# Drain pump with coin trap for front-loading washers

**Who needs it**
- Washer makers need a mains pump that empties the tub.
- Owners need to clear coins and buttons from its trap themselves, through the service opening at the front.

**Market**
- 500,000 a year. It is a cheap part, and cost decides between workable answers.

**Performance**
- At least 15 L/min at 1 m lift, and at least 1.5 m lift at no flow.
- 220 to 240 V, 50 Hz, no more than 40 W.
- Runs of up to two minutes. A blocked pump must not overheat.
- Suds up to 90 °C, with lint and grit; no leak at 0.2 bar.
- Wear must never let water reach live parts.

**Trap**
- Holds back every coin of 16 mm or more.
- Opens by hand with no more than 3 N m, in at most three turns.
- The water can be let out first, through a hose at least 200 mm long.

**Fit in the washer**
- Within 185 mm deep, 140 mm wide and 105 mm high, emergency hose aside; no more than 700 g.
- Whatever reaches into the service opening must pass 70 mm.
- Cabinet: four 4 mm thread-forming screws on 34.5 mm (vertical) × 77 mm (horizontal).
- Tub hose: 35 mm spigot, arriving level from one side.
- Drain hose: 23 mm spigot, leaving upwards at 45° on the other side.
- Power: two 6.3 × 0.8 mm tabs to DIN 46244, each taking an 80 N push from an insulated receptacle.

**Open**
- Processes and suppliers.

# The design

## What the water and the user ask

The duty of 15 L/min at 1 m is only 0.25 kg/s × 9.81 × 1 = 2.5 W of useful work. A pump that must pass lint has wide gaps and perhaps 15% efficiency, so the shaft needs about 16 W. I design for 0.06 N m at 3,000 rpm, which is 19 W.

Other loads:

- **Cap:** 0.2 bar on a 51.2 mm seal bore pushes with 0.02 × π × 25.6² = 41 N.
- **Front bearing:** if one vane tip takes all the torque, the side force is 60 / 19 = 3.2 N. It acts 15.9 mm ahead of a 41 mm bearing span, so the bearing sees 3.2 × 56.9 / 41 = 4.4 N, or about 5 N with the rotor's weight.
- **Terminals:** 80 N along each blade.

## Four choices that set the layout

| Question | Chosen | Alternative | Why it loses |
|---|---|---|---|
| Motor | Two-pole synchronous, ferrite magnet | Shaded-pole induction | At about 25% efficiency, 19 W at the shaft takes 76 W; the limit is 40 W |
| Keeping water from the winding | Closed plastic tube round the rotor | Rotating seal in front of an open motor | A worn lip would wet live parts |
| Place of the trap | On the pump's axis, in front | Beside the pump | A 53 mm chamber beside a 77 mm motor flange takes 130 of the 140 mm before any spigot |
| Closure | Coarse thread | Quarter-turn bayonet | It would be loose about when its seal leaves the bore |

The thread has a 4 mm pitch and frees the cap within two and a half turns. The seal leaves its bore after about one turn, so leftover water seeps out while the cap is still held.

## A motor that may start backwards

A two-pole synchronous motor rocks at switch-on and catches in either direction. Three things follow.

1. **Straight radial vanes** pump equally both ways. At 38 mm diameter the tip runs at π × 0.038 × 50 = 5.97 m/s, and u²/2g gives 1.8 m at no flow.
2. **The rotor starts unloaded.** A 50° tooth on the shaft's cam and an 80° rubber cushion in the impeller hub leave 230° of free turn.
3. **The pole faces are stepped,** at 11.3 and 11.8 mm radius. The magnet parks off the field's axis and feels torque at switch-on.

The magnet is 19 mm across, so the gap to the poles is 1.8 to 2.3 mm. The tube wall takes 1 mm of it. That wide gap is the price of having no moving seal between water and stator.

Two coils of 1,840 turns sit on 10 × 25 mm legs. At 240 V the flux density is 240 / (4.44 × 50 × 3,680 × 0.00025) = 1.2 T, short of saturation. A thermal protector on one coil opens at 130 °C.

A lip seal guards the rotor space from grit. If it wears, water reaches the bearings and magnet, but not the winding.

## Stopping coins, passing lint

Inlet water enters the chamber from the side and leaves along the axis, through a 20 mm tube in a removable insert. A cross of 1.4 mm ribs stands 4 mm out of the tube's mouth. The widest straight gap in one quadrant is √2 × (9.98 − 0.7) = 13.1 mm, so a 16 mm coin cannot pass even on edge. The open area is 260 mm², more than the 232 mm² of the outlet's throat.

The insert is keyed to the cap. The cap always stops at the same angle on a shoulder, which leaves the insert's two arms clear of the inlet. The emergency hose leaves low in the chamber, 21 mm below the axis. A 2 mm hole in the wall between the chambers vents air.

## Pieces, materials and processes

| Pieces | Material and process | What it asks of the shape |
|---|---|---|
| Housing | PP, injection moulded with slides; the cores for thread and outlet are removed afterwards | 2.2 mm chamber walls, pocketed flange, 0.6° draft |
| Filter cap, insert, hose plug | PP, injection moulded | Hollow grips; windows open to the side |
| Motor body | Flame-retardant PP, injection moulded | Tube and flange in one, with an even 1 mm tube wall |
| Carrier, cam, impeller, hub cap | Acetal, injection moulded | Low snap beads that strip from the mould |
| Rotor core | PBT-GF30, moulded between shaft and magnet | Knurl on the shaft, keyed magnet |
| Bobbins, coil casing | Flame-retardant PBT-GF30; the casing is moulded round the wired coils, then fused to the bobbins with a hot tool | Terminals soldered first; seams bare at the casing's flat ends |
| Bearings | Bronze, sintered and oil-filled | Plain flanged bush |
| Shaft | 420 stainless, headed, hardened and ground | Rolled groove and knurl |
| Thrust washers | 304 stainless, stamped | Flat ring |
| 50 laminations | 0.5 mm M400-50A, progressive die | Half-sheared pegs lock the stack |
| Terminal tabs | C260 brass, stamped and tinned | Standard blade |
| Cushion | NBR, moulded | Sector with one slot |

At 500,000 a year, tools that mould in the snaps and seats cost less than extra fasteners. Only three screws hold the motor.

Bought parts are the magnet, wire, O-rings, lip seal, screws, solder tags, protector, hose and clip.

## Order of assembly

1. Press tabs and tags into the bobbins, wind them, tape on the protector and solder. Mould the casing round them, fuse its four seams with the bobbins and press it onto the core's legs.
2. Mould the rotor. Add washers, the carrier with its bearing and seals, and the hub cap. Press on the cam and snap on the impeller with its cushion.
3. Put the rear bearing and then the rotor unit into the motor body. Press the stator on until the latches catch.
4. Fit the O-ring and screw the motor to the housing.
5. Grease the cap seal, snap the insert on, and screw both in.
6. Fit hose, clip and plug.

## Check against the brief

| Target | Verdict |
|---|---|
| 15 L/min at 1 m | To be tested; the vent and the gap round the tube leak back an estimated 1.7 L/min |
| 1.5 m at no flow | 1.8 m calculated; to be tested |
| Supply, 40 W | Wound for 230 V, rated 35 W; to be tested at 220 and 240 V |
| Two-minute runs, blocked pump | To be tested with the protector |
| 90 °C suds with lint and grit, no leak at 0.2 bar | To be tested; PP softens with heat, so watch flange and thread |
| Water kept from live parts | Met for worn seals: closed tube, no moving seal in that path. To be tested with worn bearings, which could let the magnet rub the tube. The coil casing must then keep water out by itself. Moulding alone may leave its seams with the bobbins open, so a hot ring pressed on each seam melts both edges together and leaves them level. A pump with a holed tube has to be tested for water at the winding and the tabs. This test and the cap seal's below both hold up the pump's release |
| 16 mm coins | Met: 13.1 mm gap |
| 3 N m to open | To be tested; about 1.4 N m estimated with a greased seal, and a dry one may exceed 3. Hot suds can wash the grease out, so the seal is bought with a PTFE coating, at some extra cost. It has to be tested without grease after hot suds, grit and many openings have worn it |
| Three turns | Met: free within 2.5 |
| 200 mm hose | Met: 235 mm |
| 185 × 140 × 105 mm | Met: 164 × 126 × 93 mm |
| 700 g | About 600 g estimated (core 240, windings 124, magnet 31, the rest mainly plastic); to be weighed |
| 70 mm opening | Met: 62.6 mm ring |
| Cabinet screws, hoses, tab size | Met: 3.2 mm holes for the 4 mm screws, on 34.5 × 77 mm; 35 mm spigot level, 23 mm spigot up at 45° on the other side; 6.3 × 0.8 mm tabs |
| 80 N on a tab | To be tested; the neck sees about 130 MPa, and the push may load single 0.5 mm sheets of the core |
| Low cost | Not costed |

I accept the first two of these trade-offs; the last two are still open:

- The coin cross stops a ball over about 7.5 mm, so lumps collect there and the trap needs clearing.
- The emergency outlet is about 4 mm wide. With 100 mm of water above it, a litre takes a minute and a half or more.
- Starting depends on low drag. Seal and bearings must drag less than the few mN m that park the magnet askew, so first samples must be checked for this. Until then it stays open, not accepted; if the drag is too high, the lip seal must change to one with a lighter lip.
- The insert and hub cap snap on 45° ramps, not square ledges, so that the moulds can strip them. They hold less firmly. How firmly isn't shown yet, and the hub cap keeps the impeller on the shaft, so both pull-off forces have to be measured before release.

design.py (build123d, millimetres) builds the pieces and their assembly, and ends with product, the parts list, where each made piece names the folder of its shop programs. Its other words: bodies: what moves as one, the first standing still; joins: how the copies of a body hold; joints: a tree, each at 0 in the pose drawn; holds_by: the pair that keeps a setting, or hand, or load; flexible: thin and springy; stops: copies that meet at the end of a range; cables: drawn only; order: each copy with the way it comes from, and how far; show: about six seconds of the product at work; stands: false if it is held, hung or bolted down; mounted: what a wall, door or bench holds; comes_out: pulls right out; tube: a soft hose that may be pinched shut; part_of: the larger machine; in_place: wound, tied or threaded where it sits; yearly: how many are made in a year; spec: the ratings, loads, sizes and flows of such a product; lead: screwed in along its way. Part 1 of 2:

FILE: design.py
"""Washing machine drain pump: coin trap, centrifugal pump and two-pole synchronous motor, 230 V 35 W."""
from math import acos, atan2, degrees, hypot, radians, tan

from build123d import *

# Pieces are built with the pump's axis along z, running back from the cap; +y is the inlet's side.

WALL = 2.2
DRAFT = 0.6
SLOPE = tan(radians(DRAFT))
MARGIN = 0.2  # by which a catch passes its edge
TIGHT = 0.045  # interference a side

# Front flange; its holes take the cabinet's 4 mm thread-forming screws
FLANGE_R, FLANGE_T, FLAT_X, BRIDGE_Y = 36.8, 11, 34.6, 39.3
HOLES, HOLE_D, EAR_R = (34.5, 77), 3.2, 4.8
EAR = [(9.5, BRIDGE_Y), (21.4, 46.6), (23, 27)]
RIB_T, RIB_ANGLES = 1.5, (23, 45, 54, 68, 90, 112, 126, 135, 157)
RING_R, RING_H, MOUTH_R = 31.3, 3.5, 29.4
LUG_X, LUG_W, LUG_T = 44, 6.4, 2.6

# Filter chamber and spigots
CHAMBER_R, CHAMBER_END = 26.4, 57.5
BORE_R = CHAMBER_R - WALL
SHOULDER, SEAL_R, SEAL_END = 13, 25.6, 21
BEAD_R, BEAD_Z, BEAD_ANGLES = 1.5, 44, (-85, -125)
EYE_X, EYE_Z, EYE_W = 30, (31, 44), 5
THROAT_R, AIR_D = 12.1, 2  # hole for the insert's tube, and air vent, in the wall between the chambers
INLET_D, INLET_Z, INLET_L, STOP_X, STOP_L = 35, 46.5, 73.5, 22.5, 37  # for the 35 mm tub hose
OUTLET_D, OUTLET_Z, OUTLET_L, OUTLET_ANGLE = 23, 69.5, 64.5, 225  # for the 23 mm drain hose
NIPPLE_D, NIPPLE_BORE, NIPPLE_X, NIPPLE_Z, NIPPLE_Y = 7.2, 3.8, 21, 27, (21.5, 33.5)
BARB, BARB_PITCH, BARBS, TIP = 0.2, 3.3, 4, 4.2

# Pump chamber and motor flange
VOLUTE_R, VOLUTE_PAD, PAD_W = 29, 32, 11
PUMP_R, PUMP_PAD, PUMP_Z = 26.5, 27, 60
DISC_R, DISC_Z, JOINT = 38.5, 75.5, 85.5
SEAT_R, SEAT_DEPTH = 30, 5.2
SCREW_R, BOSS_R, SCREW_ANGLES, SPARE_ANGLES = 35.5, 4.3, (270, 30, 150), (0, 180)
BOSSES = [Rot(0, 0, a + step) * Pos(SCREW_R, 0) for a in SCREW_ANGLES for step in (-30, 0, 30)]  # three ways to set the motor
SCREW_D, SCREW_L, SCREW_HEAD, PILOT_D, PILOT_L = 4, 16, 8, 2.9, 9

# Cap and insert
PITCH, FLANK, THREAD_Z, THREAD_START = 4, 15, -1.5, -1.2  # trapezoidal thread
MINOR_R, MAJOR_R, GROOVE_W, CREST_R, CREST_W = 27.5, 29.3, 1.7, 29.05, 1.5
RIM_R, RIM_Z, DISH_R, DISH_Z = 27.1, -4.5, 25, 19
GRIP_Z, GRIP_L, GRIP_W, GRIP_ANGLE, NOTCH_L, NOTCH_H = -11.5, 40, 5.6, 19, 11, 4
CAP_RING, CAP_RING_Z = (47, 2.5), 17
COLLAR_R, COLLAR_Z, COLLAR_H, COLLAR_BEAD = 21.5, 20.5, 3.4, 0.6
KEY_W, KEY_R = 2, 19.6
COLLAR_L, ARM_ANGLE, PLATE_T, VENT_R, VENT_D = 4.5, 36, 2, 17, 2.8
INTAKE_D, INTAKE_Z, CROSS_T, CROSS_H = 20, 45, 1.4, 4

# Motor body, from the joint face
BODY_R, BODY_T, RIM_H, POST_R, POST_H = 38.8, 2.5, 4.3, 4, 7.6
FIN_H, FIN_ANGLES = 7, (200, 250, 290, 340)
SKIRT_X, SKIRT_Y, SLOT_PITCH, SLOT_W, SLOT_Y = 28.5, 51.5, 6.7, 4.5, (36, 46)
LATCH_T, LATCH_Y, LATCH_H, WINDOW_Y, WINDOW_Z = 2, (24, 42), 19.5, (27, 35), (10.5, 13.5)
FACE_Z, MOTOR_RING = -5, (56, 2.5)
SOCKET_R, SOCKET_END, TUBE_R, TUBE_END = 11.7, 8.5, 11.25, 41
LOCK_R, LOCK_Z, LOCK = 11.1, 5.4, 0.24
CRUSH_ANGLE, TONGUE_W, TONGUE_H, TONGUE_Y, PILLAR_Y = 25, 2, 2.8, (27, 35), (43, 50)
CARRIER_RING, LIP_SEAL, LIP_Z = (21, 1.5), (10, 4), FACE_Z + 0.6

# Rotor and impeller, from the joint face
SHAFT_D, SHAFT_Z, FLATS, CAM_Z = 4, (-20, 48), 3, -10.6
NICK_D, NICK_Z, NICK_W = 3.6, 2, 1.4
BEARING_D, BEARING_L, BEARING_Z, BEARING_RING = 9.2, 6, (0.5, 41.5), (7, 1.5)
BEARING_BORE, BEARING_FLANGE, BEARING_STEM, GLAND = SHAFT_D + 0.05, 1.5, 7.1, 2
BEARING_SEAT = BEARING_RING[0] / 2 + 0.8 * BEARING_RING[1]
MAGNET_D, MAGNET_BORE, MAGNET_L, MAGNET_Z, END_DISC = 19, 7, 26, 11, 2
KNURL_D, KNURL_Z, KEYWAY = 4.2, (MAGNET_Z + 3, MAGNET_Z + MAGNET_L - 3), (9, 2.5)
WASHER_D, WASHER_BORE, WASHER_T, FLOAT = 8, SHAFT_D + 0.15, 0.5, 0.4
WASHER_Z = (BEARING_Z[0] + BEARING_L + FLOAT, BEARING_Z[1] - FLOAT - WASHER_T)
IMPELLER_R, IMPELLER_Z, IMPELLER_H, VANES, VANE_T, VANE_H = 19, -7.4, 15.6, 4, 1.6, 10
HUB_R, HUB_BORE, HUB_DEPTH, PLUG_H, SNAP, SNAP_Z = 8.8, 7, 8.6, 3, 0.33, 1.5
CAM_R, CAM_L, TOOTH, CUSHION, DOG_R, DOG_T = 3.5, 10.2, 50, 80, 5.2, 1.6
HUB_RING = (SHAFT_D, 1)

# Stator, from the joint face
SHEET, SHEETS, STACK_Z = 0.5, 50, 11.5  # the die stacks to height, with a sheet more or less as the strip runs
STACK, STACK_PLAY = SHEET * SHEETS, 0.6
LEG_X, LEG_W, POLE_Y, POLE_R, POLE_STEP, YOKE_Y = 12, 10, -10.5, 11.3, 0.5, (41, 51)
PEG_D, PEG_H, PEGS = 2, 0.25, [(s * x, y) for x, y in ((13.5, -5.5), (LEG_X, 46)) for s in (-1, 1)]
CASING_X, CASING_Y, CASING_Z, CASING_R, CASING_T = 26.4, (14, YOKE_Y[0]), (BODY_T + 0.3, 45.4), 5, 1.3
COIL_Y, COIL_Z, COIL_L = sum(CASING_Y) / 2, STACK_Z + STACK / 2, CASING_Y[1] - CASING_Y[0]
BARREL, BARREL_R, COIL_BUILD, CHEEK_T, COVER = (LEG_W + 2.4, STACK + 2.8), 1.2, 5.3, 1.2, 1
COIL, WOUND_L = [size + 2 * COIL_BUILD for size in BARREL], COIL_L - 2 * (COVER + CHEEK_T)
BLOCK_W, BLOCK_T, BLOCK_Z, POCKET_X, LEAD_SLOT = 20, 3, (16, 23), 6.9, 1  # terminal block, from the bobbin's middle
BLOCK_Y = (WOUND_L + BLOCK_T) / 2
RAIL_X, RAIL_Y, RAIL_Z = 30, (32, 37), 27.5
CATCH, CATCH_ANGLE, LATCH_SPRING, DRIVER_R = 1.4, 12, 0.6, 5.5
TAB_W, TAB_T, TAB_X, TAB_Y = 6.3, 0.8, LEG_X + POCKET_X, COIL_Y + BLOCK_Y  # 6.3 x 0.8 quick-connect tab, DIN 46244
TAB_Z, TAB_ANGLE, TAB_NECK, TAB_BEND, BLADE, TAB_HOLE = 58, 45, 0.8, 1, 9.5, 1.6
STEM_L, STEM_W, TAG_L, TANG_KEY, WAIST, WAIST_Z = 4, 3.6, 9, 2.2, 1.6, 49.5
STEM_Z = COIL_Z + BLOCK_Z[1] - STEM_L
TANG_L = TAB_Z - STEM_Z
PROTECTOR, PROTECTOR_AT = (7, 15, 3.5), (LEG_X, 29, COIL_Z + COIL[1] / 2)

# Emergency drain hose, 235 long
HOSE_D, HOSE_BORE, HOSE_BENDS, CLAMP_Y, PLUG_GRIP = 10, 6, [16, 80, 25, 35], 26, 14
HOSE_RUN = [(NIPPLE_X, 22, NIPPLE_Z), (NIPPLE_X, 53, NIPPLE_Z), (51, 55, 80), (60, 59, 163), (27, 22, 172), (17, -1, 170.5)]

UP = (Align.CENTER, Align.CENTER, Align.MIN)
OUTLET = Rot(0, 0, OUTLET_ANGLE) * Pos(0, 0, OUTLET_Z) * Rot(0, 90, 0)


def section(*points):
    """A closed outline of (radius, z) points, to revolve about z."""
    return Plane.XZ * Face(Wire.make_polygon(points))


def turned(*points):
    """The solid that such an outline gives."""
    return Solid.revolve(section(*points), 360, Axis.Z)


def span(width, y):
    """A centred rectangle that runs between two values of y."""
    with Locations((0, sum(y) / 2)):
        return Rectangle(width, y[1] - y[0])


def teardrop(r, pad):
    """A circle drawn out along its tangents to a flat that faces the outlet."""
    touch = Vector(r, 0).rotate(Axis.Z, degrees(atan2(PAD_W, pad) + acos(r / hypot(pad, PAD_W))))
    with BuildSketch() as plan:
        with BuildLine():
            Polyline(touch, (pad, PAD_W), (pad, -PAD_W), (touch.X, -touch.Y))
            ThreePointArc(touch, (-r, 0), (touch.X, -touch.Y))
        make_face()
    return plan.sketch.rotate(Axis.Z, OUTLET_ANGLE)


def barbs(d, root, tip):
    """The outside of a hose spigot, from its root to its tip."""
    first = tip - TIP - (BARBS - 1) * BARB_PITCH
    teeth = [(r, first + k * BARB_PITCH) for k in range(BARBS) for r in (d / 2 - BARB, d / 2)]
    return [(d / 2 - BARB + (first - root) * SLOPE, root), *teeth, (d / 2 - 0.9, tip - 0.4), (d / 2 - 1.3, tip)]


def pilot(d, depth, lead):
    """A cored hole for a thread-forming screw, with its lead-in."""
    return turned((0, 0), (d / 2 + lead, 0), (d / 2 + 0.04, lead), (d / 2 - 0.04, depth), (0, depth))


def thread(root, tip, width, z, turns):
    """A right-hand trapezoidal helix that is `width` wide at its tip and starts on +x at z."""
    foot = width / 2 + (tip - root) * tan(radians(FLANK))
    ridge = section((root, z - foot), (root, z + foot), (tip, z + width / 2), (tip, z - width / 2))
    return Solid.sweep(ridge, Wire([Edge.make_helix(PITCH, PITCH * turns, tip, center=(0, 0, z))]), is_frenet=True)


def flange_outline():
    with BuildSketch() as outline:
        Circle(FLANGE_R)
        Polygon((-50, -50), (FLAT_X - 0.6, -50), (FLAT_X + 0.2, 0), (FLAT_X - 0.6, 50), (-50, 50), align=None, mode=Mode.INTERSECT)
        half = [(-x, y) for x, y in EAR] + [(-x, -y) for x, y in EAR[::-1]]
        Polygon(*half, *[(-x, y) for x, y in half[::-1]], align=None)
        fillet([v for v in outline.vertices() if abs(v.Y) > BRIDGE_Y + 1], EAR_R)
        fillet([v for v in outline.vertices() if abs(v.X) < FLAT_X - 5 and abs(v.Y) > 20 and (abs(v.X) < 10 or abs(v.Y) < 30)], 2)
    return outline.sketch


FILTER_BORE = section((0, -RING_H), (MOUTH_R, -RING_H), (MOUTH_R, THREAD_START), (MINOR_R, THREAD_START), (MINOR_R - 0.16, SHOULDER), (SEAL_R + 0.5, SHOULDER),
                      (SEAL_R + 0.04, SHOULDER + 1.5), (SEAL_R - 0.04, SEAL_END), (BORE_R + 0.4, SEAL_END + 2), (BORE_R, CHAMBER_END), (THROAT_R + 0.5, CHAMBER_END),
                      (THROAT_R, CHAMBER_END + 0.5), (THROAT_R, PUMP_Z + 1), (0, PUMP_Z + 1))
OUTLET_BORE = section((0, PUMP_PAD - 1), (OUTLET_D / 2 - 2.9, PUMP_PAD - 1), (OUTLET_D / 2 - 2.5, OUTLET_L), (0, OUTLET_L))


def make_housing():
    outline = flange_outline()
    with BuildSketch() as pockets:
        add(offset(outline, -1.9, mode=Mode.PRIVATE))
        Circle(RING_R, mode=Mode.SUBTRACT)
        with GridLocations(*HOLES, 2, 2):
            Circle(EAR_R + 0.2, mode=Mode.SUBTRACT)
        for angle in RIB_ANGLES:
            Rectangle(2 * BRIDGE_Y, RIB_T, rotation=angle, mode=Mode.SUBTRACT)
        offset(amount=-0.45)
        offset(amount=0.45)
    with BuildPart() as volute:
        with BuildSketch(Plane.XY.offset(CHAMBER_END)) as plan:
            add(teardrop(VOLUTE_R, VOLUTE_PAD))
            fillet([v for v in plan.vertices() if hypot(v.X, v.Y) > VOLUTE_PAD], 4)
        extrude(amount=DISC_Z + 2 - CHAMBER_END, taper=-3)
        fillet(volute.faces().sort_by(Axis.Z)[0].edges(), 2)
        with BuildSketch(Plane.XZ) as disc:
            Polygon((0, DISC_Z - 1), (VOLUTE_R - 1, DISC_Z - 0.65), (DISC_R, DISC_Z), (DISC_R, JOINT), (0, JOINT), align=None)
            fillet(disc.vertices().sort_by_distance((DISC_R, DISC_Z, 0))[0], 1.2)
        revolve()
        fillet([e for e in volute.edges() if DISC_Z - 1 < (e @ 0.5).Z < DISC_Z and hypot((e @ 0.5).X, (e @ 0.5).Y) < DISC_R - 2], 2)
        # Slanted outlet, blended in at its root
        with Locations(OUTLET):
            add(turned((0, PUMP_PAD), *barbs(OUTLET_D, PUMP_PAD, OUTLET_L), (0, OUTLET_L)))
        fillet(volute.edges(Select.NEW), 1.2)
    with BuildPart() as inlet_bore:
        with Locations(Pos(0, 0, INLET_Z) * Rot(-90, 0, 0)):
            Cone(INLET_D / 2 - 2.4 - INLET_L * SLOPE, INLET_D / 2 - 2.4, INLET_L, align=UP)
        add(volute.part, mode=Mode.SUBTRACT)
    with BuildPart() as housing:
        # Front flange, cored out between its ribs, with the locating lug
        extrude(outline, FLANGE_T + 1, dir=(0, 0, 1))
        revolve(section((0, 0), (50, 0), (50, FLANGE_T - 1), (RING_R, FLANGE_T + 0.4), (0, FLANGE_T + 0.4)), mode=Mode.INTERSECT)
        with BuildSketch():
            with Locations((-LUG_X + 5, 0)):
                RectangleRounded(10, LUG_W, 1)
        extrude(amount=LUG_T)
        fillet(housing.faces().sort_by(Axis.Z)[0].outer_wire().edges(), 0.6)
        # Threaded ring, filter chamber and its raised beads
        revolve(section((0, -RING_H), (RING_R - 0.5, -RING_H), (RING_R - 0.1, 0.4 - RING_H), (RING_R, 0), (RING_R, SHOULDER + 1.6), (SEAL_R + WALL, SHOULDER + 2.4),
                        (SEAL_R + WALL, SEAL_END), (CHAMBER_R + 0.4, SEAL_END + 3), (CHAMBER_R, CHAMBER_END - 1), (CHAMBER_R + 0.5, CHAMBER_END + 0.5), (0, CHAMBER_END + 0.5)))
        add(volute.part)
        with BuildSketch(Plane.XZ.rotated((0, 0, BEAD_ANGLES[1]))):
            with Locations((CHAMBER_R - 0.3, BEAD_Z)):
                Circle(BEAD_R - 0.1)
        revolve(revolution_arc=BEAD_ANGLES[0] - BEAD_ANGLES[1])
        for angle, end in zip(BEAD_ANGLES, (CHAMBER_END + 3, BEAD_Z + BEAD_R + 0.6)):
            with Locations(Rot(0, 0, angle) * Pos(CHAMBER_R - 0.2, 0)):
                add(turned((0, SEAL_END - 1), (BEAD_R + 0.1, SEAL_END - 1), (BEAD_R + 0.1, end - 1.2), (BEAD_R - 0.5, end - 0.3), (0, end)))
        # Eye for a cable tie
        with BuildSketch(Plane.XZ):
            Polygon((-BORE_R, EYE_Z[0] - 3), (-BORE_R, EYE_Z[1]), (-EYE_X, EYE_Z[1]), (-EYE_X, EYE_Z[0] + 4), align=None)
            with Locations((-CHAMBER_R - 1.2, EYE_Z[1] - 5)):
                Rectangle(1.7, 6.5, mode=Mode.SUBTRACT)
        extrude(amount=EYE_W / 2, both=True)
        # Screw bosses, which fade into the rim of the motor flange
        with Locations(*BOSSES):
            add(turned((0, DISC_Z + 1), (BOSS_R - 1.8, DISC_Z + 1), (BOSS_R - 0.8, DISC_Z + 3.5), (BOSS_R + 0.15, JOINT - 2.4), (BOSS_R + 0.2, JOINT), (0, JOINT)))
        # Inlet with its hose stops, and the drain nipple, barbed on its outer side
        with Locations(Pos(0, 0, INLET_Z) * Rot(-90, 0, 0)):
            add(turned((0, 10), *barbs(INLET_D, 10, INLET_L), (0, INLET_L)))
        with BuildSketch(Plane.XZ.offset(-10)):
            with Locations((0, INLET_Z)):
                Rectangle(2 * STOP_X + 0.5, 2.6)
        extrude(amount=STOP_L - 10, dir=(0, 1, 0), taper=DRAFT)
        with Locations(Pos(NIPPLE_X, 0, NIPPLE_Z) * Rot(-90, 0, 0)):
            r, (foot, tip) = NIPPLE_D / 2, NIPPLE_Y
            add(turned((0, 6), (r + 1.1, 6), (r + 0.9, foot - 0.8), (r + 0.05, foot), (r - 0.07, tip - 1), (r - 0.5, tip), (0, tip)))
            add(Solid.revolve(section((r - 1, tip - 3), (r + 0.3, tip - 3), (r - 0.3, tip - 0.8), (r - 1, tip - 0.8)), 150, Axis.Z), rotation=(0, 0, -75))
            Cone(NIPPLE_BORE / 2, NIPPLE_BORE / 2 + tip * SLOPE, tip, align=UP, mode=Mode.SUBTRACT)
        # Waterways and seal seats
        add(inlet_bore.part, mode=Mode.SUBTRACT)
        revolve(FILTER_BORE, mode=Mode.SUBTRACT)
        extrude(Pos(0, 0, PUMP_Z) * teardrop(PUMP_R, PUMP_PAD), JOINT - PUMP_Z, dir=(0, 0, 1), taper=-DRAFT, mode=Mode.SUBTRACT)
        revolve(section((0, JOINT - SEAT_DEPTH), (SEAT_R - 0.02, JOINT - SEAT_DEPTH), (SEAT_R + 0.03, JOINT - 1.7), (SEAT_R + 0.6, JOINT), (0, JOINT)), mode=Mode.SUBTRACT)
        with Locations(OUTLET):
            add(Solid.revolve(OUTLET_BORE, 360, Axis.Z), mode=Mode.SUBTRACT)
        with Locations(Rot(0, 0, OUTLET_ANGLE) * Pos(VENT_R, 0, PUMP_Z)):
            Hole(AIR_D / 2, PUMP_Z - CHAMBER_END + 1)
        # Pockets and screw holes
        extrude(pockets.sketch, FLANGE_T - WALL, dir=(0, 0, 1), taper=DRAFT, mode=Mode.SUBTRACT)
        with GridLocations(*HOLES, 2, 2):
            add(pilot(HOLE_D, FLANGE_T - WALL, 0.8), mode=Mode.SUBTRACT)
        with Locations(*BOSSES), Locations(Pos(0, 0, JOINT) * Rot(180, 0, 0)):
            add(pilot(PILOT_D, PILOT_L, 0.3), mode=Mode.SUBTRACT)
        with BuildSketch(Plane.XY.offset(JOINT)) as reliefs:
            Circle(DISC_R - 2)
            Circle(SEAT_R + 2, mode=Mode.SUBTRACT)
            with Locations(*BOSSES):
                Circle(BOSS_R - 0.4, mode=Mode.SUBTRACT)
            for angle in SCREW_ANGLES:
                Rectangle(2 * DISC_R, RIB_T, rotation=angle, mode=Mode.SUBTRACT)
        for relief in reliefs.sketch.faces():
            under_outlet = (relief.center() - (OUTLET * Pos(0, 0, SCREW_R)).position).length < 18
            extrude(relief, 4.5 if under_outlet else JOINT - DISC_Z - WALL, dir=(0, 0, -1), taper=1, mode=Mode.SUBTRACT)
        # Thread for the cap; its thin first ridge is cut back to a blunt start
        add(thread(MINOR_R - 0.5, MAJOR_R, GROOVE_W, THREAD_Z - PITCH, 3.5), mode=Mode.SUBTRACT)
        add(thread(MINOR_R - 0.6, MAJOR_R + 0.05, PITCH - GROOVE_W + 0.4, THREAD_Z - PITCH / 2, 0.75), mode=Mode.SUBTRACT)
    return housing.part


# The insert's keys lie in these slots, so that the thread and its stop leave the arms clear of the inlet
KEY_SLOTS = Rot(0, 0, -GRIP_ANGLE) * Pos(0, 0, COLLAR_Z + 0.8) * Box(2 * COLLAR_R + 2, KEY_W + 0.3, 2 * COLLAR_H, align=UP)

def make_cap():
    land, groove, cord = SEAL_R - 0.2, CAP_RING[0] / 2, CAP_RING[1]
    bead_z, tail_r = COLLAR_Z + COLLAR_H, COLLAR_R - 2
    with BuildPart() as grip:
        with BuildSketch(Plane.XY.offset(GRIP_Z)):
            Rectangle(GRIP_W, 2 * RIM_R)
        extrude(amount=DISH_Z + 1 - GRIP_Z, taper=-1)
        revolve(section((0, GRIP_Z), (GRIP_L / 2, GRIP_Z), (GRIP_L / 2 + 0.8, GRIP_Z + 0.8), (DISH_R + 0.5, 0), (DISH_R + 0.5, SHOULDER - 2), (tail_r, DISH_Z - 0.5), (13, DISH_Z + 1), (0, DISH_Z + 1)), mode=Mode.INTERSECT)
        with BuildSketch(Plane.XY.offset(GRIP_Z)):
            with GridLocations(GRIP_W + 1.2, 0, 2, 1):
                Rectangle(GRIP_W, NOTCH_L)
        extrude(amount=NOTCH_H, taper=1, mode=Mode.SUBTRACT)
    with BuildPart() as cap:
        with BuildSketch(Plane.XZ):
            with BuildLine():
                Polyline((0, DISH_Z + WALL), (14, DISH_Z + WALL), (tail_r - 0.1, DISH_Z + 0.6), (tail_r, bead_z + 2), (COLLAR_R - 0.3, bead_z + 2),
                         (COLLAR_R + COLLAR_BEAD, bead_z + 0.4), (COLLAR_R + COLLAR_BEAD, bead_z), (COLLAR_R, bead_z - COLLAR_BEAD), (COLLAR_R, COLLAR_Z), (land - 0.4, COLLAR_Z - 0.1), (land, COLLAR_Z - 0.5),
                         (land, CAP_RING_Z + 0.7 * cord), (groove, CAP_RING_Z + 0.65 * cord), (groove, CAP_RING_Z - 0.65 * cord), (land, CAP_RING_Z - 0.7 * cord),
                         (land, SHOULDER), (RIM_R - 0.2, SHOULDER), (RIM_R, SHOULDER - 0.2), (RIM_R, RIM_Z + 0.4), (RIM_R - 0.4, RIM_Z),
                         (DISH_R + 0.3, RIM_Z), (DISH_R, RIM_Z + 0.3))
                FilletPolyline((DISH_R, RIM_Z + 0.3), (DISH_R - 0.6, DISH_Z), (0, DISH_Z), radius=11)
                Line((0, DISH_Z), (0, DISH_Z + WALL))
            make_face()
        revolve()
        add(grip.part)
        add(thread(RIM_R - 0.3, CREST_R, CREST_W, THREAD_Z - 0.12 - PITCH / 6, 2.4), rotation=(0, 0, -60 - GRIP_ANGLE))
        add(KEY_SLOTS, mode=Mode.SUBTRACT)
        # The grip is hollow from behind
        with BuildSketch(Plane.XY.offset(DISH_Z + WALL)):
            Rectangle(GRIP_W - 2.4, 2 * tail_r - 1)
        extrude(amount=DISH_Z + WALL - GRIP_Z - NOTCH_H - 1.8, dir=(0, 0, -1), taper=1, mode=Mode.SUBTRACT)
        with BuildSketch(Plane.XY.offset(GRIP_Z + NOTCH_H + 1.8)):
            with GridLocations(0, 25.5, 1, 2):
                Rectangle(GRIP_W - 3.4, 11)
        extrude(amount=NOTCH_H, dir=(0, 0, -1), taper=1, mode=Mode.SUBTRACT)
        for side in (1, -1):
            with BuildSketch(Plane((0, side * (CREST_R + 1), (SHOULDER - 3.6) / 2), x_dir=(1, 0, 0), z_dir=(0, -side, 0))):
                Rectangle(GRIP_W - 2.8, SHOULDER)
            extrude(amount=CREST_R - tail_r, taper=1, mode=Mode.SUBTRACT)
    return cap.part


INSERT_Z = (COLLAR_Z + 0.1, CHAMBER_END - 0.3)
INSERT_BORE = section((0, INSERT_Z[0]), (COLLAR_R + 0.7, INSERT_Z[0]), (COLLAR_R + 0.2, INSERT_Z[0] + 0.8), (COLLAR_R + 0.15, COLLAR_Z + COLLAR_H - COLLAR_BEAD + 0.1),
                      (COLLAR_R + 0.75, COLLAR_Z + COLLAR_H + 0.1), (COLLAR_R + 0.7, COLLAR_Z + COLLAR_H + 0.7), (COLLAR_R + 0.1, COLLAR_Z + COLLAR_H + 2),
                      (COLLAR_R - 0.2, INSERT_Z[1] - PLATE_T), (0, INSERT_Z[1] - PLATE_T))


def make_insert():
    (front, back), bore, tube = INSERT_Z, INTAKE_D / 2, THROAT_R - 0.2
    with BuildPart() as cross:
        half = [(CROSS_T / 2 - 0.1, INTAKE_Z - CROSS_H), (CROSS_T / 2, INTAKE_Z), (CROSS_T / 2 - 0.1, INTAKE_Z + CROSS_H)]
        with BuildSketch(*[Plane.XZ.rotated((0, 0, angle)) for angle in (45, 135)]):
            Polygon(*half, *[(-x, z) for x, z in half[::-1]], align=None)
        extrude(amount=tube, both=True)
        revolve(section((0, INTAKE_Z - CROSS_H), (3, INTAKE_Z - CROSS_H), (bore + 1, INTAKE_Z - 0.8), (bore + 1, PUMP_Z), (0, PUMP_Z)), mode=Mode.INTERSECT)
    with BuildPart() as insert:
        # Collar, two arms, and a pierced plate that draws the catch out
        revolve(section((0, front), (BORE_R, front), (BORE_R - 0.3, back), (0, back)))
        window = section((COLLAR_R - 0.2, front + COLLAR_L), (SEAL_R, front + COLLAR_L - 0.3), (SEAL_R, back - PLATE_T + 0.3), (COLLAR_R - 0.2, back - PLATE_T))
        for start in (0, 180):
            revolve(Rot(0, 0, start + ARM_ANGLE / 2) * window, revolution_arc=180 - ARM_ANGLE, mode=Mode.SUBTRACT)
        revolve(INSERT_BORE, mode=Mode.SUBTRACT)
        with Locations((0, 0, back)), PolarLocations(VENT_R, 8):
            Hole(VENT_D / 2, PLATE_T + 1)
        # A rib along each arm keys it to the cap
        with BuildSketch(Plane.XY.offset(back - PLATE_T)):
            with PolarLocations(KEY_R - 0.3, 2):
                Rectangle(BORE_R - KEY_R - 0.8, KEY_W + 0.6, align=(Align.MIN, Align.CENTER))
        extrude(amount=back - PLATE_T - COLLAR_Z - 1, dir=(0, 0, -1), taper=DRAFT)
        # The intake tube passes through the housing's wall; a cross stands out of its mouth and holds coins back
        revolve(section((0, INTAKE_Z), (tube - 0.2, INTAKE_Z), (tube, back - PLATE_T), (tube, PUMP_Z - 0.6), (tube - 0.6, PUMP_Z), (0, PUMP_Z)))
        with Locations((0, 0, INTAKE_Z)):
            Cone(bore, bore + 0.15, PUMP_Z - INTAKE_Z, align=UP, mode=Mode.SUBTRACT)
        add(cross.part)
    return insert.part


def socket(z, more=0):
    """A point on the slowly tapering mouth of the rotor tube."""
    return SOCKET_R - z * SLOPE + more, z


def bearing_seat(mouth, way):
    """The stepped seat of a bush and its O-ring, from its mouth to its floor."""
    step, stem = BEARING_FLANGE + GLAND, BEARING_STEM / 2 + 0.15
    points = (BEARING_SEAT + 0.4, 0), (BEARING_SEAT + 0.02, 0.8), (BEARING_SEAT - 0.02, step), (stem + 0.02, step), (stem, BEARING_L)
    return [(r, mouth + way * depth) for r, depth in points]


def pole_rib():
    """A crush rib on the rotor tube. Its narrow crest is parallel to the axis, and ends in a ramp."""
    with BuildPart() as rib:
        for z, crest, width in ((0, 0, 0.8), (STACK, 0, 0.2), (STACK + 3, -0.9, 0.1)):
            with BuildSketch(Plane.XY.offset(z)):
                Polygon((crest, width / 2), (-1.2, width / 2 + (crest + 1.2) / 2), (-1.2, -width / 2 - (crest + 1.2) / 2), (crest, -width / 2), align=None)
        loft(ruled=True)
    return rib.part


def make_motor_body():
    shoulder, seat, bottom = MOTOR_RING[0] / 2, BEARING_SEAT, BEARING_Z[1] + BEARING_L
    taper = (TUBE_END - STACK_Z) * SLOPE
    with BuildSketch() as outline:
        span(2 * SKIRT_X, (0, SKIRT_Y))
        fillet(outline.vertices().group_by(Axis.Y)[-1], 6)
        span(2 * (SKIRT_X + LATCH_T), (0, LATCH_Y[1]))
        Circle(BODY_R)
    with BuildPart() as body:
        # Flange and slotted skirt, with a rim, screw posts and fins
        extrude(outline.sketch, RIM_H, dir=(0, 0, 1), taper=DRAFT)
        with BuildSketch(Plane.XY.offset(BODY_T)):
            add(offset(outline.sketch, -LATCH_T, kind=Kind.INTERSECTION, mode=Mode.PRIVATE))
        extrude(amount=RIM_H, taper=-DRAFT, mode=Mode.SUBTRACT)
        for angle in FIN_ANGLES:
            with BuildSketch(Plane.XY.offset(1).rotated((0, 0, angle))):
                with Locations((BODY_R - 6.2, 0)):
                    SlotOverall(12, 2)
            extrude(amount=FIN_H - 1, taper=1)
        for angle in SCREW_ANGLES + SPARE_ANGLES:
            with Locations(Rot(0, 0, angle) * Pos(SCREW_R, 0)):
                Cone(POST_R, POST_R - 0.1, POST_H, align=UP)
                Cone(SCREW_D / 2 + 0.15, SCREW_D / 2 + 0.25, POST_H, align=UP, mode=Mode.SUBTRACT)
        # Latches for the coil casing
        with BuildSketch(Plane.XY.offset(BODY_T)):
            with Locations((0, sum(LATCH_Y) / 2)), GridLocations(2 * SKIRT_X + LATCH_T, 0, 2, 1):
                Rectangle(LATCH_T - 0.1, LATCH_Y[1] - LATCH_Y[0] - 0.2)
        extrude(amount=LATCH_H - BODY_T, taper=DRAFT)
        fillet(body.edges().filter_by(Axis.X).group_by(Axis.Z)[-1], 3)
        with Locations((0, sum(WINDOW_Y) / 2, sum(WINDOW_Z) / 2)):
            Box(2 * BODY_R, WINDOW_Y[1] - WINDOW_Y[0], WINDOW_Z[1] - WINDOW_Z[0], mode=Mode.SUBTRACT)
        with BuildSketch():
            with Locations((0, sum(SLOT_Y) / 2)), GridLocations(SLOT_PITCH, 0, 7, 1):
                Rectangle(SLOT_W, SLOT_Y[1] - SLOT_Y[0])
            with Locations((0, WINDOW_Y[0] + 5.2)), GridLocations(2 * SKIRT_X - 2.6, 0, 2, 1):
                Rectangle(2.4, 12.4)
        extrude(amount=BODY_T, taper=-1, mode=Mode.SUBTRACT)
        # Two pillars carry the yoke, and a tongue is tight in the casing's groove
        with BuildSketch(Plane.XY.offset(BODY_T)):
            with GridLocations(3 * SLOT_PITCH, 0, 2, 1):
                span(SLOT_PITCH - SLOT_W - 0.3, PILLAR_Y)
        extrude(amount=STACK_Z - BODY_T, taper=DRAFT)
        with BuildSketch(Plane.XY.offset(BODY_T)):
            span(TONGUE_W, TONGUE_Y)
        extrude(amount=TONGUE_H)
        chamfer(body.edges(Select.LAST).group_by(Axis.Z)[-1], 0.5)
        # Sealing shoulder and closed rotor tube, with guides for the poles and four ribs that they are pressed on
        Cylinder(shoulder - 2, 2 * RIM_H + 4, mode=Mode.SUBTRACT)
        revolve(section((0, FACE_Z), (shoulder - 0.4, FACE_Z), (shoulder, FACE_Z + 0.4), (shoulder, -2), (SEAT_R - 0.1, -2), (SEAT_R - 0.1, 1), (shoulder - 2.2, BODY_T),
                        (shoulder - 2.3, FACE_Z + WALL), (SOCKET_R + 2, FACE_Z + WALL), (SOCKET_R + 1.8, STACK_Z), (TUBE_R, STACK_Z), (TUBE_R - taper, TUBE_END + 1),
                        (seat + 1.8, TUBE_END + 2), (seat + 1.7, bottom + 3), (0, bottom + 3)))
        with BuildSketch(Plane.XY.offset(STACK_Z)):
            with GridLocations(2 * (LEG_X - LEG_W / 2) - 1.9, 0, 2, 1):
                Rectangle(1.7, TUBE_R + 0.3, align=(Align.CENTER, Align.MAX))
        extrude(amount=STACK, taper=DRAFT)
        for pole, angle in ((POLE_R, -CRUSH_ANGLE), (POLE_R + POLE_STEP, CRUSH_ANGLE)):
            with Locations((0, 0, STACK_Z)), PolarLocations(pole + TIGHT, 2, start_angle=angle):
                add(pole_rib())
        revolve(section((0, FACE_Z), (SOCKET_R + 0.4, FACE_Z), socket(FACE_Z + 0.8), socket(2.4), (LOCK_R + 0.02, 3.6), (LOCK_R, LOCK_Z - MARGIN - LOCK),
                        (LOCK_R + LOCK + 0.02, LOCK_Z - MARGIN), (LOCK_R + LOCK, LOCK_Z + 0.8), (LOCK_R, LOCK_Z + 2.3), (LOCK_R - 0.01, SOCKET_END), (TUBE_R - 1, SOCKET_END),
                        (TUBE_R - 1.05 - taper, TUBE_END - 0.5), *bearing_seat(BEARING_Z[1], 1), (seat - 2, bottom), (seat - 2.1, bottom + 1.5), (0, bottom + 1.5)), mode=Mode.SUBTRACT)
    return body.part


def make_carrier():
    # A bead on its skirt locks it in the tube, and a lip traps the shaft seal; the room behind the seal is greased
    groove, seat, mouth, skirt = CARRIER_RING[0] / 2, BEARING_SEAT, LIP_SEAL[0] / 2, LOCK_R + TIGHT
    web, back = LIP_Z + LIP_SEAL[1], BEARING_Z[0] + BEARING_L
    with BuildPart() as carrier:
        revolve(section((mouth, FACE_Z), socket(FACE_Z, TIGHT), socket(-1.1, TIGHT), (groove, -1), (groove, 1), socket(1.1, TIGHT), socket(2, TIGHT), (skirt, 3.2), (skirt, LOCK_Z - LOCK),
                        (skirt + LOCK, LOCK_Z), (skirt + LOCK, LOCK_Z + 0.6), (skirt, LOCK_Z + 2), (skirt - 0.1, SOCKET_END), (groove - 0.8, SOCKET_END), (groove - 0.9, 3),
                        (groove - 1.2, 2), (groove - 1.3, FACE_Z + 1.8), (mouth + 1.7, FACE_Z + 1.8), (mouth + 1.6, BEARING_Z[0]), (seat + 1.7, BEARING_Z[0] + 1), (seat + 1.6, back),
                        *bearing_seat(back, -1), (SHAFT_D / 2 + 0.5, BEARING_Z[0]), (SHAFT_D / 2 + 0.5, web),
                        (mouth, web), (mouth, LIP_Z), (mouth - 0.2, LIP_Z - 0.2)))
    return carrier.part


def make_bearing():
    # Oil-filled bush; its flange takes the thrust, and an O-ring on its stem centres it and keeps it from turning
    with BuildPart() as bearing:
        Cylinder(BEARING_D / 2, BEARING_FLANGE, align=UP)
        Cylinder(BEARING_STEM / 2, BEARING_L, align=UP)
        Hole(BEARING_BORE / 2)
        chamfer([e for e in bearing.edges().filter_by(GeomType.CIRCLE) if e.radius < SHAFT_D / 2 + 1], 0.3)
    return bearing.part


def make_shaft():
    with BuildPart() as shaft:
        Cylinder(SHAFT_D / 2, SHAFT_Z[1] - SHAFT_Z[0], align=UP)
        chamfer(shaft.edges().filter_by(GeomType.CIRCLE), 0.3)
        # A knurled seat drives the shaft from the rotor core; two flats drive the cam, and a groove keeps it on
        with Locations((0, 0, KNURL_Z[0] - SHAFT_Z[0])):
            Cylinder(KNURL_D / 2, KNURL_Z[1] - KNURL_Z[0], align=UP)
        with GridLocations(0, FLATS + 1, 1, 2):
            Box(SHAFT_D, 1, CAM_Z - SHAFT_Z[0], align=UP, mode=Mode.SUBTRACT)
        revolve(section((NICK_D / 2, NICK_Z - NICK_W / 2), (SHAFT_D, NICK_Z - NICK_W / 2), (SHAFT_D, NICK_Z + NICK_W / 2), (NICK_D / 2, NICK_Z + NICK_W / 2)), mode=Mode.SUBTRACT)
    return shaft.part


def rotor_inserts():
    return [make_magnet(), Pos(0, 0, SHAFT_Z[0] - MAGNET_Z) * make_shaft()]


def make_rotor_core():
    nose, r, inserts = MAGNET_Z - WASHER_Z[0] - WASHER_T, MAGNET_D / 2 - 0.3, rotor_inserts()
    half = [(r, -END_DISC + 0.4), (WASHER_D / 2, -END_DISC), (WASHER_D / 2 - 0.2, -nose), (0, -nose)]
    with BuildPart() as core:
        revolve(section(*half, *[(x, MAGNET_L - z) for x, z in half[::-1]]))
        add(inserts, mode=Mode.SUBTRACT)
    return core.part


def make_washer():
    with BuildPart() as washer:
        Cylinder(WASHER_D / 2, WASHER_T, align=UP)
        Hole(WASHER_BORE / 2)
    return washer.part


CAM_BEAD = CAM_Z - SHAFT_Z[0] - NICK_Z


def make_cam():
    height, crest, catch = HUB_DEPTH - PLUG_H - 0.5, NICK_D / 2 + 0.03, CAM_BEAD + NICK_W / 2 - MARGIN
    with BuildPart() as cam:
        Cone(CAM_R, CAM_R - CAM_L * SLOPE, CAM_L, align=UP)
        revolve(section((CAM_R - 1, 0), (HUB_BORE - 0.3, 0), (HUB_BORE - 0.4, height), (CAM_R - 1, height)), revolution_arc=TOOTH)
        with BuildSketch(Plane.XY.offset(CAM_BEAD)):
            Circle(SHAFT_D / 2 - 0.04)
            Rectangle(SHAFT_D, FLATS - 0.08, mode=Mode.INTERSECT)
        extrude(amount=CAM_L, both=True, mode=Mode.SUBTRACT)
        # Bead that springs into the shaft's groove
        revolve(section((crest + 0.3, CAM_BEAD - 1), (crest, CAM_BEAD - 0.1), (crest, catch), (crest + 0.3, catch)))
    return cam.part


def make_impeller():
    nose = CAM_R + 0.15
    with BuildPart() as impeller:
        revolve(section((0, 0), (HUB_R, 0), (HUB_R - 0.2, HUB_DEPTH + 0.5), (nose + 2.2, HUB_DEPTH + 2.6), (nose + 1.8, IMPELLER_H - 1.8), (nose - 0.5, IMPELLER_H), (0, IMPELLER_H)))
        with BuildSketch():
            for k in range(VANES // 2):
                Rectangle(2 * IMPELLER_R, VANE_T + 0.2, rotation=k * 360 / VANES)
        vanes = extrude(amount=IMPELLER_H, taper=DRAFT, mode=Mode.PRIVATE)
        add(vanes & turned((0, 0), (IMPELLER_R + 1, 0), (IMPELLER_R + 1, VANE_H), (nose + 1, IMPELLER_H - 1.5), (0, IMPELLER_H - 1.5)))
        # Short vanes at the back keep threads off the shaft
        with PolarLocations(HUB_R + 1, VANES, start_angle=180 / VANES):
            Box(3.6, VANE_T, 2.6, align=UP)
        revolve(section((0, 0), (HUB_BORE + 0.3, 0), (HUB_BORE, 0.5), (HUB_BORE, SNAP_Z - SNAP), (HUB_BORE + SNAP, SNAP_Z), (HUB_BORE + SNAP, 2.2), (HUB_BORE, PLUG_H), (HUB_BORE - 0.1, HUB_DEPTH),
                        (nose, HUB_DEPTH), (nose - 0.06, IMPELLER_H - 2), (0, IMPELLER_H - 2)), mode=Mode.SUBTRACT)
        with Locations((DOG_R + 1, 0, PLUG_H + 0.1)):
            Box(2, DOG_T, HUB_DEPTH - PLUG_H, align=UP)
    return impeller.part


def make_hub_cap():
    # It is tight in the hub, which is filled with silicone grease
    r, bead, bore, gland = HUB_BORE + 0.02, HUB_BORE + SNAP - 0.02, SHAFT_D / 2 + 0.1, SHAFT_D / 2 + 0.8 * HUB_RING[1]
    with BuildPart() as cap:
        revolve(section((bore, -1), (HUB_R, -1), (HUB_R, 0), (r, 0), (r, SNAP_Z - SNAP + 0.1), (bead, SNAP_Z + 0.1), (bead, 2.1), (r - 0.3, PLUG_H),
                        (gland, PLUG_H), (gland, PLUG_H - 1.3), (bore, PLUG_H - 1.3)))
        revolve(section((gland + 1.2, -1), (r - 1.3, -1), (r - 1.4, PLUG_H - 1.2), (gland + 1.3, PLUG_H - 1.2)), mode=Mode.SUBTRACT)
    return cap.part


def make_cushion():
    with BuildPart() as cushion:
        revolve(Rot(0, 0, -CUSHION / 2) * section((CAM_R + 0.3, 0), (HUB_BORE - 0.1, 0), (HUB_BORE - 0.1, HUB_DEPTH - PLUG_H), (CAM_R + 0.3, HUB_DEPTH - PLUG_H)), revolution_arc=CUSHION)
        with Locations((DOG_R + 1, 0)):
            Box(2, DOG_T, HUB_DEPTH, align=UP, mode=Mode.SUBTRACT)
    return cushion.part


def make_lamination():
    with BuildPart() as lamination:
        with BuildSketch() as plan:
            span(2 * LEG_X + LEG_W, (POLE_Y, YOKE_Y[1]))
            fillet(plan.vertices(), 4)
            with Locations((0, YOKE_Y[0])):
                Rectangle(2 * LEG_X - LEG_W, 60, align=(Align.CENTER, Align.MAX), mode=Mode.SUBTRACT)
            Circle(POLE_R, mode=Mode.SUBTRACT)
            # Half of each pole is set back, so that the magnet parks askew and starts
            for angle in (0, 180):
                add(Face(Wire.make_circle(POLE_R + POLE_STEP)) & Face(Wire.make_polygon([(0, 0), (20, 0), (20, 20), (0, 20)])), rotation=angle, mode=Mode.SUBTRACT)
        extrude(amount=SHEET)
        # Half-sheared pegs at the poles and in the yoke lock each sheet into the next
        with Locations(*PEGS):
            Cylinder(PEG_D / 2, SHEET + PEG_H, align=UP)
            Cylinder(PEG_D / 2 - 0.015, PEG_H, align=UP, mode=Mode.SUBTRACT)
    return lamination.part


def barrel():
    """The outline that the wire is wound on: round corners, and draft for the slides."""
    x, z = BARREL[0] / 2, BARREL[1] / 2
    half = [(x, z - x * SLOPE), (0, z), (-x, z - x * SLOPE)]
    with BuildSketch() as outline:
        Polygon(*half, *[(-u, -v) for u, v in half], align=None)
        fillet([v for v in outline.vertices() if abs(v.X) > 1], BARREL_R)
    return outline.sketch


def coil_form():
    """The outside of a wound bobbin: coil and cheeks, a collar at each end, and the terminal block."""
    collar = barrel()
    with BuildPart() as form:
        with BuildSketch(Plane.XZ):
            RectangleRounded(*COIL, BARREL_R + COIL_BUILD)
        extrude(amount=COIL_L / 2 - COVER, both=True)
        extrude(Plane.XZ * collar, COIL_L / 2, both=True)
        with Locations((0, BLOCK_Y, BLOCK_Z[0])):
            Box(BLOCK_W, BLOCK_T, BLOCK_Z[1] - BLOCK_Z[0], align=UP)
    return form.part

def make_bobbin():
    form, collar = coil_form(), barrel()
    with BuildPart() as room:
        with BuildSketch(Plane.YZ):
            Rectangle(WOUND_L, 2 * BLOCK_Z[1] + 2)
        extrude(amount=LEG_X, both=True, taper=-DRAFT)
        extrude(Plane.XZ * collar, COIL_L / 2, both=True, mode=Mode.SUBTRACT)
    with BuildPart() as bobbin:
        add(form)
        add(room.part, mode=Mode.SUBTRACT)
        with BuildSketch(Plane.XZ):
            Rectangle(LEG_W + 0.25, STACK + STACK_PLAY)
        extrude(amount=COIL_L / 2, both=True, taper=-DRAFT, mode=Mode.SUBTRACT)
        # Crush ribs in the bore grip the leg on all four sides
        for x, z in ((LEG_W + 1 - 2 * TIGHT, STACK - 8), (LEG_W - 3, STACK + 1 - 2 * TIGHT)):
            with Locations(Plane.XZ.offset(-COIL_L / 4)), GridLocations(x, z, 2, 2):
                add(turned((0, -3), (0.5, 0), (0.5, COIL_L / 2), (0, COIL_L / 2 + 3)))
        # Pockets for a tab and a tag, and the slot that leads the first turn down to the barrel
        with Locations((0, BLOCK_Y, BLOCK_Z[1] - STEM_L)), GridLocations(2 * POCKET_X, 0, 2, 1):
            Box(STEM_W - 0.04, TAB_T - 0.04, STEM_L, align=UP, mode=Mode.SUBTRACT)
        with Locations((0, BLOCK_Y, BARREL[1] / 2 + 0.2)):
            Box(LEAD_SLOT, BLOCK_T + 1, BLOCK_Z[1], align=UP, mode=Mode.SUBTRACT)
    return bobbin.part


def make_winding():
    with BuildPart() as winding:
        with BuildSketch(Plane.XZ):
            RectangleRounded(*COIL, BARREL_R + COIL_BUILD)
            RectangleRounded(*BARREL, BARREL_R, mode=Mode.SUBTRACT)
        extrude(amount=WOUND_L / 2, both=True)
    return winding.part


def make_tab():
    # Along x: stem in the bobbin, waist that the wire is wrapped and soldered on, hole that keys it in the casing, and the blade, bent up
    with BuildPart() as tab:
        with BuildSketch(Plane.XZ):
            with BuildLine():
                neck = Line((-TANG_L, 0), (TAB_NECK, 0))
                bend = JernArc(neck @ 1, neck % 1, TAB_BEND + TAB_T, TAB_ANGLE)
                blade = PolarLine(bend @ 1, BLADE, TAB_ANGLE)
                offset(amount=TAB_T, side=Side.LEFT)
            make_face()
        extrude(amount=TAB_W / 2, both=True)
        for middle, length in ((STEM_L / 2 - TANG_L, STEM_L), (WAIST_Z - TAB_Z, WAIST)):
            with Locations((middle, 0)), GridLocations(0, STEM_W + 2, 1, 2):
                Box(length, 2, 2 * TAB_T, mode=Mode.SUBTRACT)
        with Locations((-TANG_KEY, 0)):
            Hole(TAB_HOLE / 2)
        tip = blade @ 1
        with BuildSketch(Plane((tip.X, 0, tip.Y), x_dir=Vector(1, 0, 0).rotate(Axis.Y, -TAB_ANGLE), z_dir=Vector(0, 0, 1).rotate(Axis.Y, -TAB_ANGLE))):
            with GridLocations(0, TAB_W, 1, 2):
                Rectangle(1.4, 1.4, rotation=45)
            with Locations((-4, 0)):
                Circle(TAB_HOLE / 2)
        extrude(amount=TAB_T, mode=Mode.SUBTRACT)
    return tab.part


TABS = [Plane((x, TAB_Y + TAB_T / 2, TAB_Z), x_dir=(0, 0, 1), z_dir=(0, -1, 0)).location for x in (-TAB_X, TAB_X)]
TAGS = [Pos(s * (LEG_X - POCKET_X), TAB_Y, STEM_Z) for s in (-1, 1)]
COILS = [Pos(s * LEG_X, COIL_Y, COIL_Z) for s in (-1, 1)]


def casing_inserts():
    """The wired coils, as they stand in the casing's mould, with the stub of each bobbin's gate."""
    stub = Pos(COIL[0] / 2, (WOUND_L + CHEEK_T) / 2) * Box(0.24, 0.9, 1.4)
    form, tab, tag = coil_form() + stub, make_tab(), make_tag()
    return [*[place * form for place in COILS], *[place * tab for place in TABS], *[place * tag for place in TAGS], Pos(PROTECTOR_AT) * make_protector()]


def make_casing():
    # It is moulded round windings, protector, leads and joints, and leaves only the blades and the bobbins' bores bare
    (front, back), inserts = CASING_Z, casing_inserts()
    hood, width = COIL_Z + BLOCK_Z[1] + CASING_T, 2 * (LEG_X + CASING_T) + BLOCK_W
    with BuildPart() as casing:
        with BuildSketch(Plane.XZ.offset(-COIL_Y)):
            with Locations((0, (front + back) / 2)):
                RectangleRounded(2 * CASING_X, back - front, CASING_R)
            with Locations((0, front), (0, back)):
                Rectangle(TONGUE_W - 2 * TIGHT, 2 * TONGUE_H, mode=Mode.SUBTRACT)
        extrude(amount=COIL_L / 2, both=True)
        # Side rails, cored from behind
        for side in (1, -1):
            with BuildSketch(Plane.YZ.offset(side * (CASING_X - CASING_R))):
                with Locations((sum(RAIL_Y) / 2, (RAIL_Z + back) / 2)):
                    RectangleRounded(RAIL_Y[1] - RAIL_Y[0] + 0.2, back - RAIL_Z - 0.2, 0.8)
            extrude(amount=RAIL_X - CASING_X + CASING_R, dir=(side, 0, 0), taper=DRAFT)
        with BuildSketch(Plane.XY.offset(back)):
            with Locations((0, sum(RAIL_Y) / 2)), GridLocations(2 * CASING_X + 1, 0, 2, 1):
                Rectangle(3.6, 2.6)
        extrude(amount=back - RAIL_Z - CASING_T, dir=(0, 0, -1), taper=DRAFT, mode=Mode.SUBTRACT)
        # Catches; the latches spring onto their sloping backs and draw the core down on its seats
        with BuildSketch(Plane.XZ.offset(-sum(WINDOW_Y) / 2)):
            fall = tan(radians(CATCH_ANGLE))
            half = [(SKIRT_X - 0.2, WINDOW_Z[0] + 0.2), (SKIRT_X + CATCH, WINDOW_Z[1] - 0.6), *[(x, WINDOW_Z[1] + (SKIRT_X + LATCH_SPRING - x) * fall) for x in (SKIRT_X + CATCH, CASING_X - 1)]]
            Polygon(*half, *[(-x, z) for x, z in half[::-1]], align=None)
        extrude(amount=(WINDOW_Y[1] - WINDOW_Y[0]) / 2 - 0.5, both=True)
        # Hoods over the protector and the terminal blocks, a wall round tags and tabs, and room for the screwdriver
        with BuildSketch(Plane.XY.offset(back - 1)):
            with Locations(PROTECTOR_AT[:2]):
                RectangleRounded(PROTECTOR[0] + 2.2 * CASING_T, PROTECTOR[1] + 2.2 * CASING_T, 1)
        extrude(amount=hood - back + 1, taper=1)
        for start, end, thick in ((COIL_Z + BLOCK_Z[0] - CASING_T, hood, BLOCK_T + 2.2 * CASING_T), (hood, TAB_Z, BLOCK_T + 1)):
            with BuildSketch(Plane.XY.offset(start)):
                with Locations((0, TAB_Y)):
                    Rectangle(width + (thick - BLOCK_T) / 2, thick)
            extrude(amount=end - start, taper=1)
        with Locations(*[Rot(0, 0, a) * Pos(SCREW_R, 0) for a in SCREW_ANGLES[1:]]):
            Cylinder(DRIVER_R, back, align=UP, mode=Mode.SUBTRACT)
        add(inserts, mode=Mode.SUBTRACT)
    return casing.part


def make_plug():
    # Its long head is the grip
    r, top = HOSE_BORE / 2, PLUG_GRIP
    teeth = [(r + proud, z) for z in (-4, -8) for proud in (0.05, 0.3)]
    with BuildPart() as plug:
        revolve(section((0, top), (HOSE_D / 2 - 0.9, top), (HOSE_D / 2 - top * SLOPE, top - 0.8), (HOSE_D / 2, 0), (r + 0.05, 0), *teeth, (r - 0.2, -12), (r - 1, -12), (r - 1.25, top - 2.5), (0, top - 2.5)))
    return plug.part


# Bought parts
def make_magnet():
    with BuildPart() as magnet:
        with BuildSketch():
            Circle(MAGNET_D / 2)
            Circle(MAGNET_BORE / 2, mode=Mode.SUBTRACT)
            Rectangle(*KEYWAY, mode=Mode.SUBTRACT)
        extrude(amount=MAGNET_L)
    return magnet.part


def make_o_ring(bore, cord):
    # Rubber is drawn free, not as it is squeezed
    return Torus((bore + cord) / 2, cord / 2)


def make_lip_seal():
    r, h, lip = LIP_SEAL[0] / 2 + 0.15, LIP_SEAL[1], SHAFT_D / 2 - 0.1
    return revolve(section((r, 0), (r, h), (lip + 0.6, h), (lip, 1), (lip + 0.3, 0.3), (lip + 1.2, 0.3), (lip + 1.4, h - 1), (r - 1, h - 1), (r - 1, 0)))


def make_screw():
    with BuildPart() as screw:
        revolve(section((0, -SCREW_L), (SCREW_D / 2 - 0.5, -SCREW_L), (SCREW_D / 2, 0.5 - SCREW_L), (SCREW_D / 2, 0), (SCREW_HEAD / 2, 0), (SCREW_HEAD / 2, 2), (3.5, 2.9), (2.6, 3.5), (0, 3.5)))
        with Locations((0, 0, 3.5)):
            for angle in (0, 90):
                Box(4.2, 0.9, 3.4, rotation=(0, 0, angle), mode=Mode.SUBTRACT)
    return screw.part


def make_tag():
    return Box(STEM_W, TAB_T, TAG_L, align=UP)


def make_protector():
    return Box(*PROTECTOR, align=UP)


def hose_path():
    return FilletPolyline(*HOSE_RUN, radius=HOSE_BENDS).wire()


def make_hose():
    path = hose_path()
    return sweep(Plane(path @ 0, z_dir=path % 0) * (Circle(HOSE_D / 2) - Circle(HOSE_BORE / 2)), path)


def make_clamp():
    with BuildPart() as clamp:
        with BuildSketch():
            Circle(HOSE_D / 2 + 0.7)
            with PolarLocations(HOSE_D / 2 + 2, 2, start_angle=-25, angular_range=100):
                Rectangle(4, 0.8)
            Circle(HOSE_D / 2 - 0.1, mode=Mode.SUBTRACT)
        extrude(amount=3, both=True)
    return clamp.part


PUMP = Location((0, 0, INLET_L), (-90, 0, 0))
MOTOR = PUMP * Pos(0, 0, JOINT)
HUB = MOTOR * Pos(0, 0, IMPELLER_Z) * Rot(180, 0, 0)
BEARINGS = [MOTOR * Pos(0, 0, BEARING_Z[0] + BEARING_L) * Rot(180, 0, 0), MOTOR * Pos(0, 0, BEARING_Z[1])]
